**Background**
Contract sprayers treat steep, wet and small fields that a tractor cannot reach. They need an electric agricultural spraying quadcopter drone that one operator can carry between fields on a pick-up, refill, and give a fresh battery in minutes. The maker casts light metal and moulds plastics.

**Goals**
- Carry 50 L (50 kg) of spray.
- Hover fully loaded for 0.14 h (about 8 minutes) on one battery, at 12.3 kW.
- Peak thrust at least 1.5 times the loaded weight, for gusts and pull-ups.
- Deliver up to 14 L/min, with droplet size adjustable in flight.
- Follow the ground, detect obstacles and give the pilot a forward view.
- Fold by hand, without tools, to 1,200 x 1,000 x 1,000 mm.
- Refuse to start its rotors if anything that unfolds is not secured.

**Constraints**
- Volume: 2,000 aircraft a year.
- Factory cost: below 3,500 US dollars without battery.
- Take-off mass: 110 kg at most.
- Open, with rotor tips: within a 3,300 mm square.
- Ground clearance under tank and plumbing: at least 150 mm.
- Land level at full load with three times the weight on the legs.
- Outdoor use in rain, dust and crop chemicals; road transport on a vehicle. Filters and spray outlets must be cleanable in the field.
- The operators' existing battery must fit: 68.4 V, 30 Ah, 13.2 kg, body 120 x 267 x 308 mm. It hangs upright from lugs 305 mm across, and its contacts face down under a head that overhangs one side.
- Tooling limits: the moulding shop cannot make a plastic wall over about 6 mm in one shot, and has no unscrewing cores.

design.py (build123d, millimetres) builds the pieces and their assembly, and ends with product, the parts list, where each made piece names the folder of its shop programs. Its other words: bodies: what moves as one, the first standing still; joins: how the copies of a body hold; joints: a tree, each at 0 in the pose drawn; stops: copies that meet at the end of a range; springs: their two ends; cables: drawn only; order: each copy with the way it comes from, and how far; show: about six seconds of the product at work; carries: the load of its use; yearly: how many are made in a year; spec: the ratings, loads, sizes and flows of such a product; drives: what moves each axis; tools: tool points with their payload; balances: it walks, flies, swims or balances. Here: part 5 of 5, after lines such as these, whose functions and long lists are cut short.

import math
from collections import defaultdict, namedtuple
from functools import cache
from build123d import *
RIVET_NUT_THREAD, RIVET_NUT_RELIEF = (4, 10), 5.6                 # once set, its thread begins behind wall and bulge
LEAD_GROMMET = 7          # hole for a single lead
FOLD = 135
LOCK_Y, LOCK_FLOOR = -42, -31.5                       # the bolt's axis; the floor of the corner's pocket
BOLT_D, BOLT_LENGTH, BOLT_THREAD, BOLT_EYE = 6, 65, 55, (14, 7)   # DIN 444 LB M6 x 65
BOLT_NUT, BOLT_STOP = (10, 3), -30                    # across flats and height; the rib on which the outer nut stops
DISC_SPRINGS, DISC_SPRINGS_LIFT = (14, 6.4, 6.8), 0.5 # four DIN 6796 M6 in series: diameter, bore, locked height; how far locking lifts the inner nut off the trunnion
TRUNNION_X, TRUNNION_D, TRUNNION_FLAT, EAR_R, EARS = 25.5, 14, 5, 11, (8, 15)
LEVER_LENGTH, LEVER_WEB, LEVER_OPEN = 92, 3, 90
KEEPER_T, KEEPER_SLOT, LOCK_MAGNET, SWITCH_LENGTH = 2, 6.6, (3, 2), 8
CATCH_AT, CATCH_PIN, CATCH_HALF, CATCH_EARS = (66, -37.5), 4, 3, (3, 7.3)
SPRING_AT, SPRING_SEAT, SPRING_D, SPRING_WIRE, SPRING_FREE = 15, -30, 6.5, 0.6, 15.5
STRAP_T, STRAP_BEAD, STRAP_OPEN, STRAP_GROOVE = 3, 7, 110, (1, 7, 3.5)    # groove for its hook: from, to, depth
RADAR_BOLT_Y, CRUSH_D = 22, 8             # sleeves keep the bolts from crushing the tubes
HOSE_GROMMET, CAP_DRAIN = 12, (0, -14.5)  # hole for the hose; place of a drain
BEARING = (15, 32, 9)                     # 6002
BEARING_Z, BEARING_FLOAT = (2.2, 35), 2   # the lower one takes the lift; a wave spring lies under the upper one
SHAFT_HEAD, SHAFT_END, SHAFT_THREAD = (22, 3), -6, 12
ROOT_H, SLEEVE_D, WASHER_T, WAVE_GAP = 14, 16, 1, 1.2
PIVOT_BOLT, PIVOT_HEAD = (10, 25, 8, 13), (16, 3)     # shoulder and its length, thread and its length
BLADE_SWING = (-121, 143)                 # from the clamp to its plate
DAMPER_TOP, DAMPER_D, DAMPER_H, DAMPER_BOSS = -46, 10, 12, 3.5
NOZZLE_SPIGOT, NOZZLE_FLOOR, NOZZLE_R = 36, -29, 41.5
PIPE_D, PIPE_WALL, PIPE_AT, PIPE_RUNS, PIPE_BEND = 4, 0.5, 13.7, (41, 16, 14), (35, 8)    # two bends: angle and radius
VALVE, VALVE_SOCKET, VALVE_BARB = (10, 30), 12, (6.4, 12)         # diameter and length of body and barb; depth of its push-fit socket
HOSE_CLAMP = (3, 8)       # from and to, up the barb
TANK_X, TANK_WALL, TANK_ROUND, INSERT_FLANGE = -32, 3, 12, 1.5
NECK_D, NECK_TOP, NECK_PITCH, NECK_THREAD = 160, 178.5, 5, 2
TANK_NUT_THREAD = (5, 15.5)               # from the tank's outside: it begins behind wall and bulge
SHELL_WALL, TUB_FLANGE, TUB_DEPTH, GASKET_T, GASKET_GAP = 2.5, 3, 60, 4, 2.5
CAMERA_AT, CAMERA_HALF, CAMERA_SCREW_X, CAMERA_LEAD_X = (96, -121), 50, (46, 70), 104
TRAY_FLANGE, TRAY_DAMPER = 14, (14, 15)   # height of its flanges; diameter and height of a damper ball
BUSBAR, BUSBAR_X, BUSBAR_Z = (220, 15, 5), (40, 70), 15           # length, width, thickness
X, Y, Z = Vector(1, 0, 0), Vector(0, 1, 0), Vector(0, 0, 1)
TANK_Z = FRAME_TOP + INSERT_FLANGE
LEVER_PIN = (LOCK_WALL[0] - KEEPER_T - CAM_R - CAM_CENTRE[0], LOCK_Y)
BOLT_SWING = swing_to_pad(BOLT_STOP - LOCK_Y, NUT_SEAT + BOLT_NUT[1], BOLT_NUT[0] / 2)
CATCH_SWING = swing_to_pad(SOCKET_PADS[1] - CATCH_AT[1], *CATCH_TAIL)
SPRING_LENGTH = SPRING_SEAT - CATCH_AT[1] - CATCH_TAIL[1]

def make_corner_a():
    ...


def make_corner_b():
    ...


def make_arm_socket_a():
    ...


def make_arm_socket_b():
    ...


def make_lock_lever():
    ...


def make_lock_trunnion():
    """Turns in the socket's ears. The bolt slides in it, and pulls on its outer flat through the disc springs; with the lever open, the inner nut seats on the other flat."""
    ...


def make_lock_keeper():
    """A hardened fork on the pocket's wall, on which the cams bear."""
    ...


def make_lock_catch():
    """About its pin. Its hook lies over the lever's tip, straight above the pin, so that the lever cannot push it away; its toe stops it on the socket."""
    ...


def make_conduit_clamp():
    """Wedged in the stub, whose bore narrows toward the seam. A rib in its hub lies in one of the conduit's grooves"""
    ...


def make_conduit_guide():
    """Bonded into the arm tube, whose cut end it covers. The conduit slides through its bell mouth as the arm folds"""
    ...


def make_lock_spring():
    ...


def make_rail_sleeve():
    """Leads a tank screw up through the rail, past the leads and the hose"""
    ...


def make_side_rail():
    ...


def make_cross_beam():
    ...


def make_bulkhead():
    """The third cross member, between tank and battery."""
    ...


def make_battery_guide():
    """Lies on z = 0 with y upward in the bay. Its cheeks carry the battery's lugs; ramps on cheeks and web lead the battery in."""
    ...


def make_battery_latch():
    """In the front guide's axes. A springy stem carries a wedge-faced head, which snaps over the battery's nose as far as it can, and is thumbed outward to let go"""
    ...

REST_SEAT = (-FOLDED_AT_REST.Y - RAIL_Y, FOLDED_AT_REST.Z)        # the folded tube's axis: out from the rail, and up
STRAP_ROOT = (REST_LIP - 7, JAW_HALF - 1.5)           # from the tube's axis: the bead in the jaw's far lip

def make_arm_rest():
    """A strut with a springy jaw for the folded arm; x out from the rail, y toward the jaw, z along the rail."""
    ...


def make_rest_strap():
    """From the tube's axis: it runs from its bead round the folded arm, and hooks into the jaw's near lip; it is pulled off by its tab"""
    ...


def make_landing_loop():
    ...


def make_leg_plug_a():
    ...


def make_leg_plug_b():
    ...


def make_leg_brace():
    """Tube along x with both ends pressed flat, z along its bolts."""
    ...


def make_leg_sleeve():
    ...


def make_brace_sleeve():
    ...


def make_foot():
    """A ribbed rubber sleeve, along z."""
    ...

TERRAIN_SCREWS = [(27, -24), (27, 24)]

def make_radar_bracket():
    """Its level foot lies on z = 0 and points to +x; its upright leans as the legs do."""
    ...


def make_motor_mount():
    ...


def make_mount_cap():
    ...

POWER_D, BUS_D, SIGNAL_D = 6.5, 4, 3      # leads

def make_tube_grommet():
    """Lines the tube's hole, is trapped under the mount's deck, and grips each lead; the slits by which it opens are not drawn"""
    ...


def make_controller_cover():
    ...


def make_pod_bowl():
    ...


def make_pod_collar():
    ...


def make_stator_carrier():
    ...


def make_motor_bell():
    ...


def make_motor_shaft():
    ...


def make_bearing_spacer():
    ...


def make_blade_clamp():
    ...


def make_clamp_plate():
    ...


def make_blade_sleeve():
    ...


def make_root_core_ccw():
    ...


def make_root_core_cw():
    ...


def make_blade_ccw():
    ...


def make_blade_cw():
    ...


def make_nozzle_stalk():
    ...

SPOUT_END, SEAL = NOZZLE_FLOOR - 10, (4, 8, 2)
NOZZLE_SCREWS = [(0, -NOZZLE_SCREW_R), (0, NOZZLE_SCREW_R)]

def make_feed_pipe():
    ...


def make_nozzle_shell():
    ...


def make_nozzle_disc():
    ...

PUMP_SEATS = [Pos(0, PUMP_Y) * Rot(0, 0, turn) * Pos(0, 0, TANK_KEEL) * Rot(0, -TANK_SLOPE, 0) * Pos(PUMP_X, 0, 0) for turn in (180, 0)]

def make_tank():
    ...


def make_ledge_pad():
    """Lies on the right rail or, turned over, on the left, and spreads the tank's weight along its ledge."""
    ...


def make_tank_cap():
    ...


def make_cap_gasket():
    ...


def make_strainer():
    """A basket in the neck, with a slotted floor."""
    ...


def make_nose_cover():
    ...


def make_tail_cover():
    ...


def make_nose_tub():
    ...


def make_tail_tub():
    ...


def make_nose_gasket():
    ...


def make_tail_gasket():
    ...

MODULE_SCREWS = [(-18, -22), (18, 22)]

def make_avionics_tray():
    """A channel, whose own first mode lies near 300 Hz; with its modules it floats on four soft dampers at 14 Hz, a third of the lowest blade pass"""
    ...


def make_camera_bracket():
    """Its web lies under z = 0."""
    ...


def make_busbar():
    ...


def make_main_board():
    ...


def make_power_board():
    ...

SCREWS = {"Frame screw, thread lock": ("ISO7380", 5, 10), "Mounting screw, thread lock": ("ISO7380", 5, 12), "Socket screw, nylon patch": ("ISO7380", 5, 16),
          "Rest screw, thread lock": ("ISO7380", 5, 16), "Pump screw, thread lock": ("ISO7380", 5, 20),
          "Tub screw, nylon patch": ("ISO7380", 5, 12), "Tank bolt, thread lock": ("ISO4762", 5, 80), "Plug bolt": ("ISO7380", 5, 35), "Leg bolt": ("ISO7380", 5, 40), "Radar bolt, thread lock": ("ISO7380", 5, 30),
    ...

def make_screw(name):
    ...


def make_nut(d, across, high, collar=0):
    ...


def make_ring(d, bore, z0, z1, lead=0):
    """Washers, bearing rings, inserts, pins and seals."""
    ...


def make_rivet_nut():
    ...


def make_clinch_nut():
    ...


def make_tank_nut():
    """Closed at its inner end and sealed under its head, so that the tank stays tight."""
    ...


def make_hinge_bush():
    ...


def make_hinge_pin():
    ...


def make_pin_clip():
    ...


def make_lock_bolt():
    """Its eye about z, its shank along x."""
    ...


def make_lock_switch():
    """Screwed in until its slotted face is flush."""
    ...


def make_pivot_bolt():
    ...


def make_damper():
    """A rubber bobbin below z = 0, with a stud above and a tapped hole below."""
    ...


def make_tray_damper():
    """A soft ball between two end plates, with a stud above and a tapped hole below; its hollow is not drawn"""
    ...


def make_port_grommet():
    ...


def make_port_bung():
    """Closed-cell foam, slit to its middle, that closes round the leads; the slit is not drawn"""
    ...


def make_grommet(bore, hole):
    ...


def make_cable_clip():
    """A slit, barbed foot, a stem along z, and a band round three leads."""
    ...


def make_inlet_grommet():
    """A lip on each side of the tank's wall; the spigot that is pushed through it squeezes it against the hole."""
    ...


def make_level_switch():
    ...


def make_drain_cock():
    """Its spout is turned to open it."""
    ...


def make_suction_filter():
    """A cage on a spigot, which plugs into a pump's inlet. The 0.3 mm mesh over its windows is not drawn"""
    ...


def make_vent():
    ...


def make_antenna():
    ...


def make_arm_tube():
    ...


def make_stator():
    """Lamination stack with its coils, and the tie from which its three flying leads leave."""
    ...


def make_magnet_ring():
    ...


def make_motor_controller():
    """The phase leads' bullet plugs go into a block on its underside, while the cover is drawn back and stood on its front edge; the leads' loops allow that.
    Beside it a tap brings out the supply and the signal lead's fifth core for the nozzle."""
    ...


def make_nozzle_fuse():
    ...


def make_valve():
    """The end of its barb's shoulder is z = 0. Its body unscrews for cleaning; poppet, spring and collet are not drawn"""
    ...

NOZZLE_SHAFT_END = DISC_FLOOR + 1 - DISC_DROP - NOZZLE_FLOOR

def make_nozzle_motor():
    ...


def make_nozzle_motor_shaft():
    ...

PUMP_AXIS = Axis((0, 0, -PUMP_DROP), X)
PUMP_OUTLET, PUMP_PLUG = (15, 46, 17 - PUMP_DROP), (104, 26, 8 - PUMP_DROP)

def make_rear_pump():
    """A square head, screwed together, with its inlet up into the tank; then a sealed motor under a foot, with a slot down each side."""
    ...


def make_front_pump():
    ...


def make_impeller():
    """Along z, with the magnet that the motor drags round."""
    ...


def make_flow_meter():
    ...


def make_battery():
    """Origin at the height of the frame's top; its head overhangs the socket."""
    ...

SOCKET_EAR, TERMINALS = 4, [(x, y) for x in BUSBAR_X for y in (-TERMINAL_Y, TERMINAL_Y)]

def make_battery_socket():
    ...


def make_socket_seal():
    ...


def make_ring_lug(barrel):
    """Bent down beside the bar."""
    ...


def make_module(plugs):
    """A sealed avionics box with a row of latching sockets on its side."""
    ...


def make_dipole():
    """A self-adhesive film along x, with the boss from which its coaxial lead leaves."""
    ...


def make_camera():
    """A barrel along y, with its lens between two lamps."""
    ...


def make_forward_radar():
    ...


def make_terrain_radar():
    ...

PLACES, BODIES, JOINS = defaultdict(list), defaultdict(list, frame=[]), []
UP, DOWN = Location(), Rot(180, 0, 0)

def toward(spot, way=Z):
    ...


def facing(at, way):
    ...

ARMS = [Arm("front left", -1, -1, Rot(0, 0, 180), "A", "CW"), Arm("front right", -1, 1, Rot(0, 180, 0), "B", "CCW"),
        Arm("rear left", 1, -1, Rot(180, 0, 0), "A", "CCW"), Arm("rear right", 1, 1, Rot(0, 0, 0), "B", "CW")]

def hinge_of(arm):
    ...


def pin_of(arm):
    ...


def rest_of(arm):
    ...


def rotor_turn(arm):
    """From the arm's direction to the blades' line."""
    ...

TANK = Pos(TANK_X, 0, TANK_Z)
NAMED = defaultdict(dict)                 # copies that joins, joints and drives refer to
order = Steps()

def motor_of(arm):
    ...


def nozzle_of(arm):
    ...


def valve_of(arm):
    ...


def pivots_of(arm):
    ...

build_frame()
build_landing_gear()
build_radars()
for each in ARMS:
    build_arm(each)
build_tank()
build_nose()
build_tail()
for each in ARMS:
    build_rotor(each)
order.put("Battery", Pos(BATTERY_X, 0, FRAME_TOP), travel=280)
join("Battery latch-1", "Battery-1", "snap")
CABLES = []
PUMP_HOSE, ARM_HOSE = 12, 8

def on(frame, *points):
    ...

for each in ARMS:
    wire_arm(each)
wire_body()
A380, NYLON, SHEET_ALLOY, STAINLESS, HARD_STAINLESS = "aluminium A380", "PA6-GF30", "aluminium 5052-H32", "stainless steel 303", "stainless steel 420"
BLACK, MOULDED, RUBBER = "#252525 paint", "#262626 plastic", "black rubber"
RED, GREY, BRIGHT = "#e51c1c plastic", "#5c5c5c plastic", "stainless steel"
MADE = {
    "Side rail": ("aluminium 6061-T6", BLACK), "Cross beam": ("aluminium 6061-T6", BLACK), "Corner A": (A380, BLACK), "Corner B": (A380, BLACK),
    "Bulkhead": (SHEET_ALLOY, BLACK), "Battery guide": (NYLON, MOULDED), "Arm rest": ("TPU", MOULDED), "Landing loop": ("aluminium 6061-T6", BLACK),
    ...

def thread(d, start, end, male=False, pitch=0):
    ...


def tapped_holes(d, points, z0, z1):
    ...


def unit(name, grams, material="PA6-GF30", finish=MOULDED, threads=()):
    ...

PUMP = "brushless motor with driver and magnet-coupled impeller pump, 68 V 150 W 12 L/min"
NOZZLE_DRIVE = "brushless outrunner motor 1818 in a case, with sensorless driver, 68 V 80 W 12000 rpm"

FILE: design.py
ROTOR_DRIVE = "frameless brushless outrunner motor 12722, 60 rpm/V, 68 V 7000 W, sensorless"
BOUGHT = {
    **{name: {"bought": f"{kind} {'M' * (kind != 'TAPPING')}{d}x{length}", "finish": BRIGHT} for name, (kind, d, length) in SCREWS.items()},
    "Leg nut": {"bought": "ISO7040 M5"}, "Lock nut, thread lock": {"bought": "ISO4035 M6"}, "Shaft nut, thread lock": {"bought": "ISO4035 M12x1"}, "Clinch nut": {"bought": "CLINCH M5"},
    "Lock magnet": {"bought": "MAGNET 3x2"}, "Hinge clip": {"bought": "DIN6799 10", "finish": BRIGHT}, "Catch pin": {"bought": "ISO2338 4x14", "finish": BRIGHT},
    "Wave washer": unit("wave spring washer 17x28x0.5, 2.4 high when free, 220 N at 1.2", 1.5, "stainless spring steel 301", BRIGHT),
    "Bearing wave spring": unit("wave spring washer 27x31.6x0.4 for a 32 mm bore, 3 high when free, 60 N at 2", 0.7, "stainless spring steel 301", BRIGHT),
    "Disc springs": unit("stack of four conical spring washers DIN 6796 M6, 7.4 high when free, 3300 N at 6.8", 5.7, "stainless spring steel 301", BRIGHT),
    "Bearing outer ring": {"bought": "BEARING 6002"}, "Bearing inner ring": {"bought": "BEARING 6002"}, "Cover insert": {"bought": "INSERT M4x8"}, "Damper insert": {"bought": "INSERT M3x6"},
    "Rivet nut": unit("countersunk rivet nut M5", 1.5, "stainless steel 304", BRIGHT, tapped_holes(5, [(0, 0)], -RIVET_NUT_THREAD[0], -RIVET_NUT_THREAD[1])),
    "Tank nut": unit("closed-end rivet nut M5, ribbed, with a seal under its head", 4, "stainless steel 316", BRIGHT, tapped_holes(5, [(0, 0)], *TANK_NUT_THREAD)),
    "Hinge pin": unit("hardened and ground clevis pin 12x62 with a groove", 64, HARD_STAINLESS, BRIGHT),
    "Lock dowel": unit("hardened dowel pin ISO 8734 6x20", 4.4, HARD_STAINLESS, BRIGHT),
    "Lock bolt": unit("eye bolt DIN 444 LB M6x65, A4-70", 18, "stainless steel 316", BRIGHT, [thread(BOLT_D, (BOLT_LENGTH - BOLT_THREAD, 0, 0), (BOLT_LENGTH, 0, 0), True)]),
    "Blade bolt, thread lock": unit("low-head shoulder screw 10x25 M8, hardened", 24, HARD_STAINLESS, BRIGHT, [thread(PIVOT_BOLT[2], (0, 0, -PIVOT_BOLT[1]), (0, 0, -PIVOT_BOLT[1] - PIVOT_BOLT[3]), True)]),
    "Hinge bush": unit("flanged plain bearing bush 12x14x9, PTFE lined", 4, "phosphor bronze", "bronze"),
    "Lock switch": unit("potted flush Hall switch M6, 4.5 to 24 V", 1, "stainless steel 303", BRIGHT, [thread(6, (0, 0, 0), (0, 0, -SWITCH_LENGTH), True)]),
    "Hose clamp": unit("stepless low-profile clamp 8 to 9", 0.4, "stainless steel 304", BRIGHT),
    "Suction filter": unit("plug-in suction filter 34 mm, 50 mesh", 12, "PP"), "Drain cock": unit("push-in drain cock 16", 9, "PP"),
    "Port bung": unit("slit cable bung 30, closed-cell EPDM foam", 1, "foam", RUBBER),
    "Arm tube": unit("carbon fibre tube 50 x 46, cut and drilled", 295, "carbon fibre", "#4c4c4e paint"),
    "Stator": unit(ROTOR_DRIVE, 900, "copper", "copper"), "Magnet ring": unit(ROTOR_DRIVE, 430, "steel C45", BLACK),
    "Motor controller": unit("potted field-oriented motor controller (ESC), 18S 160 A, CAN and PWM", 170, "aluminium 6061-T6", BLACK),
    "Friction washer": unit("PTFE-faced steel thrust washer 16x32x1", 4.5, "stainless steel 304", "#3a3a3a paint"),
    "Anti-drip valve": unit("in-line anti-drip valve, 6 mm barb to 4 mm push-fit, 0.3 bar", 4, "acetal (POM)"),
    "Nozzle fuse": unit("sealed self-adhesive in-line fuse holder with a 5x20 fuse, 3.15 A 125 V DC, breaks 1500 A", 5),
    "Tray damper": unit("hollow silicone damper ball 14x15 M3, 0.6 N/mm", 2, "silicone", RUBBER, [thread(3, (0, 0, 0), (0, 0, 5), True), *tapped_holes(3, [(0, 0)], -TRAY_DAMPER[1], 7 - TRAY_DAMPER[1])]),
    "Damper": unit("rubber bobbin mount 10x12 M3", 3, "rubber NR", RUBBER, [thread(3, (0, 0, 0), (0, 0, 5), True), *tapped_holes(3, [(0, 0)], -DAMPER_H, 7 - DAMPER_H)]),
    "Shaft seal": unit("shaft seal 4x8x2 FKM", 0.2, "rubber FKM", RUBBER),
    "Nozzle motor": unit(NOZZLE_DRIVE, 44, "aluminium 6061-T6", "aluminium", tapped_holes(2.5, NOZZLE_SCREWS, 0, 6)),
    "Nozzle motor shaft": unit(NOZZLE_DRIVE, 14, "stainless steel 316", BRIGHT, tapped_holes(2.5, [(0, 0)], NOZZLE_SHAFT_END, NOZZLE_SHAFT_END + 6.5)),
    "Inlet grommet": unit("double-lipped tank grommet 16x22 FKM", 4, "rubber FKM", RUBBER), "Lead grommet": unit("cable grommet 3x7", 0.2, "rubber EPDM", RUBBER),
    "Hose grommet": unit("cable grommet 8x12", 0.5, "rubber EPDM", RUBBER), "Port grommet": unit("cable grommet 30x34", 2, "rubber EPDM", RUBBER), "Cable clip": unit("push-mount cable clamp with stand-off", 1.5, "PA6"),
    "Socket seal": unit("panel seal of the battery socket, EPDM", 1.5, "rubber EPDM", RUBBER),
    "Level switch": unit("push-in capacitive level sensor, 12 V", 15, "PP"), "Vent valve": unit("push-in breather valve 12, FKM", 2, "rubber FKM", RUBBER),
    "Front pump": unit(PUMP, 370), "Rear pump": unit(PUMP, 370), "Pump impeller": unit(PUMP, 70),
    "Flow meter": unit("two-channel electromagnetic flow meter sensor, 12 V, CAN", 210),
    "Battery": unit("lithium battery 18S 68.4 V 30 Ah 2052 Wh, with protection (BMS on CAN), thermistor, fuse, switch, handle and recessed contacts", 13200, "PC-ABS", "#1e1e1e plastic"),
    "Battery socket": unit("floating blade connector socket, 100 V 400 A, with four data pins", 170, threads=tapped_holes(4, TERMINALS, BUSBAR_Z, TUB_FLANGE)),
    "Ring lug": unit("right-angle ring terminal 10 mm2 M5", 6, "copper", "tin"), "Feed lug": unit("right-angle ring terminal 2.5 mm2 M5", 3, "copper", "tin"),
    "Flight controller": unit("flight controller module with IMU, compass, barometer, two CAN ports and PWM outputs, 12 V 3 W", 75, "aluminium 6061-T6", BLACK, tapped_holes(3, MODULE_SCREWS, 0, 8)),
    "Positioning receiver": unit("RTK satellite receiver module, 12 V 2 W", 55, threads=tapped_holes(3, MODULE_SCREWS, 0, 8)),
    "Radio": unit("2.4 GHz control and video radio module with two antenna sockets and Ethernet port, 12 V 5 W", 60, threads=tapped_holes(3, MODULE_SCREWS, 0, 8)),
    "Radio antenna": unit("self-adhesive 2.4 GHz dipole antenna", 2, "PC"),
    "Antenna": unit("helical satellite antenna", 25, threads=[thread(8, (0, 0, 0), (0, 0, -7), True, 1)]),
    "Camera": unit("Ethernet camera with two LED lamps, 12 V 5 W", 120, "aluminium 6061-T6", BLACK, [thread(4, (0, s * CAMERA_HALF, 0), (0, s * (CAMERA_HALF - 10), 0)) for s in (-1, 1)]),
    "Forward radar": unit("obstacle radar sensor 77 GHz, 12 V 3 W, CAN", 110, threads=tapped_holes(5, [(-RADAR_BOLT_Y, 0), (RADAR_BOLT_Y, 0)], 0, -11)),
    "Terrain radar": unit("terrain radar sensor 24 GHz, 12 V 2 W, CAN", 70, threads=tapped_holes(4, TERRAIN_SCREWS, 0, -10)),
}
PIECES = {name: {"folder": name.lower().replace(" ", "_"), "material": material, "finish": finish} for name, (material, finish) in MADE.items()} | BOUGHT


# ---------------------------------------------------------------- Joints and drives

JOINTS, STOPS, SPRINGS, DRIVES = [], [], [], []


def hinge_joint(name, on, moves, spot, **more):
    JOINTS.append({"name": name, "type": "hinge", "on": on, "moves": moves, "at": tuple(spot.position), "axis": tuple(toward(spot)), **more})


STOW_OUT = {-1: (0, 0), 1: (4, 3.5)}      # front and rear: the rotor away from the body, and its inner blade a little more


def stowed(arm):
    """Both blades swung in along the arm."""
    hand, (out, more) = -arm.sx * arm.sy, STOW_OUT[arm.sx]
    turn = (hand * (90 - out) - rotor_turn(arm) + 180) % 360 - 180
    return {arm.name + " blade 1": hand * 90, arm.name + " blade 2": -hand * (90 + more), arm.name + " rotor": turn}


def freed(arm):
    """In this order: the catch pressed, the lever lifted, the bolt swung out of its slot, and the rest's strap unhooked."""
    return {arm.name + " catch": CATCH_SWING, arm.name + " lock": LEVER_OPEN, arm.name + " bolt": BOLT_SWING, arm.name + " strap": STRAP_OPEN}


for arm in ARMS:
    name, named, hinge, body = arm.name, NAMED[arm.name], hinge_of(arm), arm.name + " arm"
    # The rear arm folds first, and the front arm over it
    rear = next(other for other in ARMS if other.sx > 0 and other.sy == arm.sy)
    after = stowed(arm) | freed(arm) | ({} if arm is rear else stowed(rear) | {rear.name + " fold": FOLD})
    hinge_joint(name + " fold", "frame", body, pin_of(arm), range=[0, FOLD], after=after, holds_by=[named["lever"], named["keeper"]])
    hinge_joint(name + " catch", body, name + " catch", hinge * Pos(*CATCH_AT), range=[0, CATCH_SWING])
    hinge_joint(name + " bolt", body, name + " bolt", hinge * Pos(TRUNNION_X, LOCK_Y), range=[0, BOLT_SWING], after={name + " catch": CATCH_SWING, name + " lock": LEVER_OPEN},
                holds_by=[named["lever"], named["keeper"]])
    hinge_joint(name + " lock", name + " bolt", name + " lever", hinge * Pos(*LEVER_PIN) * DOWN, range=[0, LEVER_OPEN], after={name + " catch": CATCH_SWING}, holds_by=[named["catch"], named["lever"]])
    hinge_joint(name + " strap", "frame", name + " strap", rest_of(arm) * Pos(*REST_SEAT) * Pos(*STRAP_ROOT), range=[0, STRAP_OPEN], flexes=named["strap"],
                holds_by=[named["strap"], named["rest"]])
    hinge_joint(name + " rotor", body, name + " rotor", motor_of(arm))
    hinge_joint(name + " nozzle", body, name + " disc", nozzle_of(arm) * Pos(0, 0, NOZZLE_FLOOR))
    STOPS += [{"joint": f"{name} {joint}", "at": angle, "between": [named[one], named[other]]} for joint, angle, one, other in (
        ("fold", 0, "socket", "corner"), ("fold", FOLD, "tube", "rest"), ("catch", 0, "catch", "socket"), ("catch", CATCH_SWING, "catch", "socket"),
        ("bolt", 0, "bolt", "corner"), ("bolt", BOLT_SWING, "nut", "socket"), ("lock", 0, "lever", "socket"), ("lock", LEVER_OPEN, "lever", "corner"))]
    seat = CATCH_AT[0] + SPRING_AT
    SPRINGS.append({"copy": named["spring"], "from": [body, tuple((hinge * Pos(seat, SPRING_SEAT)).position)], "to": [name + " catch", tuple((hinge * Pos(seat, SPRING_SEAT - SPRING_LENGTH)).position)]})
    # The wave washer presses the blade between its friction washers; in flight the blade's own pull holds it out
    swing = [-arm.sx * arm.sy * angle for angle in BLADE_SWING]
    for k, (pivot, blade, washer) in enumerate(zip(pivots_of(arm), named["blades"], named["washers"]), 1):
        hinge_joint(f"{name} blade {k}", name + " rotor", f"{name} blade {k}", pivot * Pos(0, 0, WASHER_T + ROOT_H / 2), range=sorted(swing), holds_by=[washer, blade])
        STOPS += [{"joint": f"{name} blade {k}", "at": angle, "between": [blade, named[stop]]} for angle, stop in zip(swing, ("clamp", "plate"))]
    DRIVES += [{"joint": name + " rotor", "by": named["motor"], "rated": 13, "peak": 25, "speed": 15600},
               {"joint": name + " nozzle", "by": named["nozzle"], "rated": 0.065, "peak": 0.12, "speed": 72000}]
for end, seat in zip(("Front", "Rear"), PUMP_SEATS):
    hinge_joint(end.lower() + " pump", "frame", end.lower() + " impeller", TANK * seat * facing(PUMP_AXIS.position + X * 50, X))
    DRIVES.append({"joint": end.lower() + " pump", "by": NAMED[end]["pump"], "rated": 0.12, "peak": 0.25, "speed": 54000})
JOINTS.append({"name": "filler cap", "type": "screw", "on": "frame", "moves": "cap", "at": (TANK_X, 0, TANK_Z + NECK_TOP), "axis": (0, 0, 1), "pitch": NECK_PITCH, "range": [0, 1260], "comes_out": True})


PEAK_THRUST = 410                         # newtons, of one rotor
FLOWS = [{"of": "water", "bar": 2, "bore": 7, "in": tuple(on(TANK * PUMP_SEATS[1], (0, 0, 6))[0]), "out": tuple(on(TANK * PUMP_SEATS[1], (PUMP_OUTLET[0], PUMP_OUTLET[1] - 2, PUMP_OUTLET[2]))[0])},
         {"of": "water", "bar": 0.7, "bore": 2.8, "in": tuple(on(valve_of(ARMS[0]), (0, 0, VALVE_BARB[1] - 2))[0]), "out": tuple(on(nozzle_of(ARMS[0]), (PIPE_AT, 0, SPOUT_END + 2))[0])}]


def running(turns):
    """Rotors, discs and pumps, each the way it turns."""
    rotors = {arm.name + " rotor": 360 * turns * (1 if arm.spin == "CCW" else -1) for arm in ARMS}
    return rotors | {arm.name + " nozzle": 720 * turns for arm in ARMS} | {end + " pump": 720 * turns for end in ("front", "rear")}


def stowing(turns):
    return {joint: angle + running(turns).get(joint, 0) for arm in ARMS for joint, angle in stowed(arm).items()}


def all_arms(*joints, shut=False):
    return {f"{arm.name} {joint}": 0 if shut else freed(arm)[f"{arm.name} {joint}"] for arm in ARMS for joint in joints}


# One side is folded before the other is begun, rear arm first: so the aircraft keeps its balance, with or without its battery
SHOW = [{"move": running(6), "seconds": 2.6, "steady": True},
        {"move": {joint: angle for joint, angle in stowing(6).items() if "blade" not in joint} | all_arms("catch"), "seconds": 0.5},
        {"move": {joint: angle for joint, angle in stowing(6).items() if "blade" in joint} | all_arms("lock"), "seconds": 0.6},
        {"move": all_arms("bolt"), "seconds": 0.2}]
for arm in sorted(ARMS, key=lambda arm: (arm.sy, -arm.sx)):
    SHOW += [{"move": {arm.name + " strap": STRAP_OPEN}, "seconds": 0.1}, {"move": {arm.name + " fold": FOLD}, "seconds": 0.7},
             {"move": {arm.name + " bolt": 0, arm.name + " lock": 0, arm.name + " strap": 0}, "seconds": 0.15}]
SHOW.append({"move": all_arms("catch", shut=True), "seconds": 0.1})


if __name__ == "__main__":
    assembly = Compound(children=[
        *[at * make_side_rail() for at in PLACES["Side rail"]],  # Side rail
        *[at * make_cross_beam() for at in PLACES["Cross beam"]],  # Cross beam
        *[at * make_rail_sleeve() for at in PLACES["Rail sleeve"]],  # Rail sleeve
        *[at * make_corner_a() for at in PLACES["Corner A"]],  # Corner A
        *[at * make_corner_b() for at in PLACES["Corner B"]],  # Corner B
        *[at * make_bulkhead() for at in PLACES["Bulkhead"]],  # Bulkhead
        *[at * make_battery_guide() for at in PLACES["Battery guide"]],  # Battery guide
        *[at * make_battery_latch() for at in PLACES["Battery latch"]],  # Battery latch
        *[at * make_arm_rest() for at in PLACES["Arm rest"]],  # Arm rest
        *[at * make_rest_strap() for at in PLACES["Rest strap"]],  # Rest strap
        *[at * make_landing_loop() for at in PLACES["Landing loop"]],  # Landing loop
        *[at * make_leg_plug_a() for at in PLACES["Leg plug A"]],  # Leg plug A
        *[at * make_leg_plug_b() for at in PLACES["Leg plug B"]],  # Leg plug B
        *[at * make_leg_brace() for at in PLACES["Leg brace"]],  # Leg brace
        *[at * make_leg_sleeve() for at in PLACES["Leg sleeve"]],  # Leg sleeve
        *[at * make_brace_sleeve() for at in PLACES["Brace sleeve"]],  # Brace sleeve
        *[at * make_foot() for at in PLACES["Foot"]],  # Foot

        *[at * make_radar_bracket() for at in PLACES["Radar bracket"]],  # Radar bracket
        *[at * make_arm_socket_a() for at in PLACES["Arm socket A"]],  # Arm socket A
        *[at * make_arm_socket_b() for at in PLACES["Arm socket B"]],  # Arm socket B
        *[at * make_lock_lever() for at in PLACES["Lock lever"]],  # Lock lever
        *[at * make_lock_trunnion() for at in PLACES["Lock trunnion"]],  # Lock trunnion
        *[at * make_lock_keeper() for at in PLACES["Lock keeper"]],  # Lock keeper
        *[at * make_lock_catch() for at in PLACES["Lock catch"]],  # Lock catch
        *[at * make_lock_spring() for at in PLACES["Lock spring"]],  # Lock spring
        *[at * make_conduit_clamp() for at in PLACES["Conduit clamp"]],  # Conduit clamp
        *[at * make_conduit_guide() for at in PLACES["Conduit guide"]],  # Conduit guide
        *[at * make_tube_grommet() for at in PLACES["Tube grommet"]],  # Tube grommet
        *[at * make_motor_mount() for at in PLACES["Motor mount"]],  # Motor mount
        *[at * make_mount_cap() for at in PLACES["Mount cap"]],  # Mount cap
        *[at * make_controller_cover() for at in PLACES["Controller cover"]],  # Controller cover
        *[at * make_pod_bowl() for at in PLACES["Pod bowl"]],  # Pod bowl
        *[at * make_pod_collar() for at in PLACES["Pod collar"]],  # Pod collar
        *[at * make_stator_carrier() for at in PLACES["Stator carrier"]],  # Stator carrier
        *[at * make_motor_bell() for at in PLACES["Motor bell"]],  # Motor bell
        *[at * make_motor_shaft() for at in PLACES["Motor shaft"]],  # Motor shaft
        *[at * make_bearing_spacer() for at in PLACES["Bearing spacer"]],  # Bearing spacer
        *[at * make_blade_clamp() for at in PLACES["Blade clamp"]],  # Blade clamp
        *[at * make_clamp_plate() for at in PLACES["Clamp plate"]],  # Clamp plate
        *[at * make_blade_sleeve() for at in PLACES["Blade sleeve"]],  # Blade sleeve
        *[at * make_blade_cw() for at in PLACES["Blade CW"]],  # Blade CW
        *[at * make_blade_ccw() for at in PLACES["Blade CCW"]],  # Blade CCW
        *[at * make_root_core_cw() for at in PLACES["Root core CW"]],  # Root core CW
        *[at * make_root_core_ccw() for at in PLACES["Root core CCW"]],  # Root core CCW
        *[at * make_nozzle_stalk() for at in PLACES["Nozzle stalk"]],  # Nozzle stalk
        *[at * make_nozzle_shell() for at in PLACES["Nozzle shell"]],  # Nozzle shell
        *[at * make_feed_pipe() for at in PLACES["Feed pipe"]],  # Feed pipe
        *[at * make_nozzle_disc() for at in PLACES["Nozzle disc"]],  # Nozzle disc
        *[at * make_tank() for at in PLACES["Tank"]],  # Tank
        *[at * make_ledge_pad() for at in PLACES["Ledge pad"]],  # Ledge pad
        *[at * make_tank_cap() for at in PLACES["Tank cap"]],  # Tank cap
        *[at * make_cap_gasket() for at in PLACES["Cap gasket"]],  # Cap gasket
        *[at * make_strainer() for at in PLACES["Strainer"]],  # Strainer
        *[at * make_nose_cover() for at in PLACES["Nose cover"]],  # Nose cover
        *[at * make_nose_tub() for at in PLACES["Nose tub"]],  # Nose tub
        *[at * make_nose_gasket() for at in PLACES["Nose gasket"]],  # Nose gasket
        *[at * make_tail_cover() for at in PLACES["Tail cover"]],  # Tail cover
        *[at * make_tail_tub() for at in PLACES["Tail tub"]],  # Tail tub
        *[at * make_tail_gasket() for at in PLACES["Tail gasket"]],  # Tail gasket
        *[at * make_avionics_tray() for at in PLACES["Avionics tray"]],  # Avionics tray
        *[at * make_camera_bracket() for at in PLACES["Camera bracket"]],  # Camera bracket
        *[at * make_busbar() for at in PLACES["Busbar"]],  # Busbar
        *[at * make_main_board() for at in PLACES["Main board"]],  # Main board
        *[at * make_power_board() for at in PLACES["Power board"]],  # Power board
        *[at * make_rivet_nut() for at in PLACES["Rivet nut"]],  # Rivet nut
        *[at * make_clinch_nut() for at in PLACES["Clinch nut"]],  # Clinch nut
        *[at * make_nut(5, 8, 4.7, 1.5) for at in PLACES["Leg nut"]],  # Leg nut
        *[at * make_nut(BOLT_D, *BOLT_NUT) for at in PLACES["Lock nut, thread lock"]],  # Lock nut, thread lock
        *[at * make_nut(SHAFT_THREAD, 18, 6) for at in PLACES["Shaft nut, thread lock"]],  # Shaft nut, thread lock
        *[at * make_hinge_pin() for at in PLACES["Hinge pin"]],  # Hinge pin
        *[at * make_pin_clip() for at in PLACES["Hinge clip"]],  # Hinge clip
        *[at * make_hinge_bush() for at in PLACES["Hinge bush"]],  # Hinge bush
        *[at * make_lock_bolt() for at in PLACES["Lock bolt"]],  # Lock bolt
        *[at * make_ring(*DISC_SPRINGS[:2], 0, DISC_SPRINGS[2]) for at in PLACES["Disc springs"]],  # Disc springs
        *[at * make_ring(BOLT_D, 0, 0, 20, 0.5) for at in PLACES["Lock dowel"]],  # Lock dowel
        *[at * make_ring(CATCH_PIN, 0, 0, 14, 0.4) for at in PLACES["Catch pin"]],  # Catch pin
        *[at * make_ring(LOCK_MAGNET[0], 0, 0, LOCK_MAGNET[1], 0.15) for at in PLACES["Lock magnet"]],  # Lock magnet
        *[at * make_lock_switch() for at in PLACES["Lock switch"]],  # Lock switch
        *[at * make_arm_tube() for at in PLACES["Arm tube"]],  # Arm tube
        *[at * make_ring(BEARING[1], 20.9, 0, BEARING[2], 0.3) for at in PLACES["Bearing outer ring"]],  # Bearing outer ring
        *[at * make_ring(20.4, BEARING[0], 0, BEARING[2]) for at in PLACES["Bearing inner ring"]],  # Bearing inner ring
        *[at * make_ring(BEARING[1] - 0.4, 27, 0, BEARING_FLOAT) for at in PLACES["Bearing wave spring"]],  # Bearing wave spring
        *[at * make_stator() for at in PLACES["Stator"]],  # Stator
        *[at * make_magnet_ring() for at in PLACES["Magnet ring"]],  # Magnet ring
        *[at * make_motor_controller() for at in PLACES["Motor controller"]],  # Motor controller
        *[at * make_ring(2 * SLEEVE_D, SLEEVE_D + 0.25, 0, WASHER_T) for at in PLACES["Friction washer"]],  # Friction washer
        *[at * make_ring(28, SLEEVE_D + 1, 0, WAVE_GAP) for at in PLACES["Wave washer"]],  # Wave washer
        *[at * make_valve() for at in PLACES["Anti-drip valve"]],  # Anti-drip valve
        *[at * make_ring(ARM_HOSE + 0.8, ARM_HOSE, *HOSE_CLAMP) for at in PLACES["Hose clamp"]],  # Hose clamp
        *[at * make_damper() for at in PLACES["Damper"]],  # Damper
        *[at * make_tray_damper() for at in PLACES["Tray damper"]],  # Tray damper
        *[at * make_nozzle_fuse() for at in PLACES["Nozzle fuse"]],  # Nozzle fuse
        *[at * make_ring(SEAL[1], SEAL[0], -SEAL[2], 0) for at in PLACES["Shaft seal"]],  # Shaft seal
        *[at * make_nozzle_motor() for at in PLACES["Nozzle motor"]],  # Nozzle motor
        *[at * make_nozzle_motor_shaft() for at in PLACES["Nozzle motor shaft"]],  # Nozzle motor shaft
        *[at * make_tank_nut() for at in PLACES["Tank nut"]],  # Tank nut
        *[at * make_inlet_grommet() for at in PLACES["Inlet grommet"]],  # Inlet grommet
        *[at * make_level_switch() for at in PLACES["Level switch"]],  # Level switch
        *[at * make_drain_cock() for at in PLACES["Drain cock"]],  # Drain cock
        *[at * make_suction_filter() for at in PLACES["Suction filter"]],  # Suction filter
        *[at * make_vent() for at in PLACES["Vent valve"]],  # Vent valve
        *[at * make_front_pump() for at in PLACES["Front pump"]],  # Front pump
        *[at * make_rear_pump() for at in PLACES["Rear pump"]],  # Rear pump
        *[at * make_impeller() for at in PLACES["Pump impeller"]],  # Pump impeller
        *[at * make_flow_meter() for at in PLACES["Flow meter"]],  # Flow meter
        *[at * make_battery() for at in PLACES["Battery"]],  # Battery
        *[at * make_battery_socket() for at in PLACES["Battery socket"]],  # Battery socket
        *[at * make_ring_lug(8.6) for at in PLACES["Ring lug"]],  # Ring lug
        *[at * make_ring_lug(5) for at in PLACES["Feed lug"]],  # Feed lug
        *[at * make_socket_seal() for at in PLACES["Socket seal"]],  # Socket seal
        *[at * make_cable_clip() for at in PLACES["Cable clip"]],  # Cable clip
        *[at * make_port_grommet() for at in PLACES["Port grommet"]],  # Port grommet
        *[at * make_port_bung() for at in PLACES["Port bung"]],  # Port bung
        *[at * make_grommet(SIGNAL_D, LEAD_GROMMET) for at in PLACES["Lead grommet"]],  # Lead grommet
        *[at * make_grommet(ARM_HOSE, HOSE_GROMMET) for at in PLACES["Hose grommet"]],  # Hose grommet
        *[at * make_ring(5, 4, -8, 0) for at in PLACES["Cover insert"]],  # Cover insert
        *[at * make_ring(4, 3, -6, 0) for at in PLACES["Damper insert"]],  # Damper insert
        *[at * make_module(1) for at in PLACES["Flight controller"]],  # Flight controller
        *[at * make_module(3) for at in PLACES["Positioning receiver"]],  # Positioning receiver
        *[at * make_module(4) for at in PLACES["Radio"]],  # Radio
        *[at * make_dipole() for at in PLACES["Radio antenna"]],  # Radio antenna
        *[at * make_antenna() for at in PLACES["Antenna"]],  # Antenna
        *[at * make_camera() for at in PLACES["Camera"]],  # Camera
        *[at * make_forward_radar() for at in PLACES["Forward radar"]],  # Forward radar
        *[at * make_terrain_radar() for at in PLACES["Terrain radar"]],  # Terrain radar
        *[at * make_screw("Frame screw, thread lock") for at in PLACES["Frame screw, thread lock"]],  # Frame screw, thread lock
        *[at * make_screw("Mounting screw, thread lock") for at in PLACES["Mounting screw, thread lock"]],  # Mounting screw, thread lock
        *[at * make_screw("Rest screw, thread lock") for at in PLACES["Rest screw, thread lock"]],  # Rest screw, thread lock
        *[at * make_screw("Pump screw, thread lock") for at in PLACES["Pump screw, thread lock"]],  # Pump screw, thread lock
        *[at * make_screw("Socket screw, nylon patch") for at in PLACES["Socket screw, nylon patch"]],  # Socket screw, nylon patch
        *[at * make_screw("Tub screw, nylon patch") for at in PLACES["Tub screw, nylon patch"]],  # Tub screw, nylon patch
        *[at * make_screw("Tube screw, thread lock") for at in PLACES["Tube screw, thread lock"]],  # Tube screw, thread lock
        *[at * make_screw("Tank bolt, thread lock") for at in PLACES["Tank bolt, thread lock"]],  # Tank bolt, thread lock
        *[at * make_screw("Plug bolt") for at in PLACES["Plug bolt"]],  # Plug bolt
        *[at * make_screw("Leg bolt") for at in PLACES["Leg bolt"]],  # Leg bolt
        *[at * make_screw("Radar bolt, thread lock") for at in PLACES["Radar bolt, thread lock"]],  # Radar bolt, thread lock
        *[at * make_screw("Clamp screw, thread lock") for at in PLACES["Clamp screw, thread lock"]],  # Clamp screw, thread lock
        *[at * make_screw("Hub screw, thread lock") for at in PLACES["Hub screw, thread lock"]],  # Hub screw, thread lock
        *[at * make_screw("Motor bolt, thread lock") for at in PLACES["Motor bolt, thread lock"]],  # Motor bolt, thread lock
        *[at * make_pivot_bolt() for at in PLACES["Blade bolt, thread lock"]],  # Blade bolt, thread lock
        *[at * make_screw("Ring screw, thread lock") for at in PLACES["Ring screw, thread lock"]],  # Ring screw, thread lock
        *[at * make_screw("Controller screw, thread lock") for at in PLACES["Controller screw, thread lock"]],  # Controller screw, thread lock
        *[at * make_screw("Small screw, thread lock") for at in PLACES["Small screw, thread lock"]],  # Small screw, thread lock
        *[at * make_screw("Nozzle screw, thread lock") for at in PLACES["Nozzle screw, thread lock"]],  # Nozzle screw, thread lock
        *[at * make_screw("Cover screw, nylon patch") for at in PLACES["Cover screw, nylon patch"]],  # Cover screw, nylon patch
        *[at * make_screw("Lug screw, nylon patch") for at in PLACES["Lug screw, nylon patch"]],  # Lug screw, nylon patch
        *[at * make_screw("Guide screw, thread lock") for at in PLACES["Guide screw, thread lock"]],  # Guide screw, thread lock
        *[at * make_screw("Pod screw") for at in PLACES["Pod screw"]],  # Pod screw
        *[at * make_screw("Board screw") for at in PLACES["Board screw"]],  # Board screw
        *[at * make_screw("Bracket screw") for at in PLACES["Bracket screw"]],  # Bracket screw
        *[at * make_screw("Busbar screw") for at in PLACES["Busbar screw"]],  # Busbar screw
    ])

product = {
    "name": "Agricultural spraying quadcopter drone, 50 L",
    "yearly": 2000,
    "pieces": PIECES,
    "bodies": BODIES,
    "joins": JOINS,
    "joints": JOINTS,
    "stops": STOPS,
    "springs": SPRINGS,
    "drives": DRIVES,
    "tools": [{"on": "Tank-1", "at": [TANK_X, 0, TANK_Z - 90], "payload_kg": 50}],
    "carries": [{"on": ["Tank-1"], "newtons": 490}],
    "balances": True,
    "cables": CABLES,
    "order": order,
    "show": SHOW,
    "spec": {"grams": 41700, "volts": 68.4, "watts": 12300, "run_hours": 0.14, "use": "outdoor, wet, vehicle", "rpm": 1810,
             "loads": [{"on": "Blade clamp-1", "newtons": PEAK_THRUST, "way": [0, 0, 1]}], "flows": FLOWS},
}
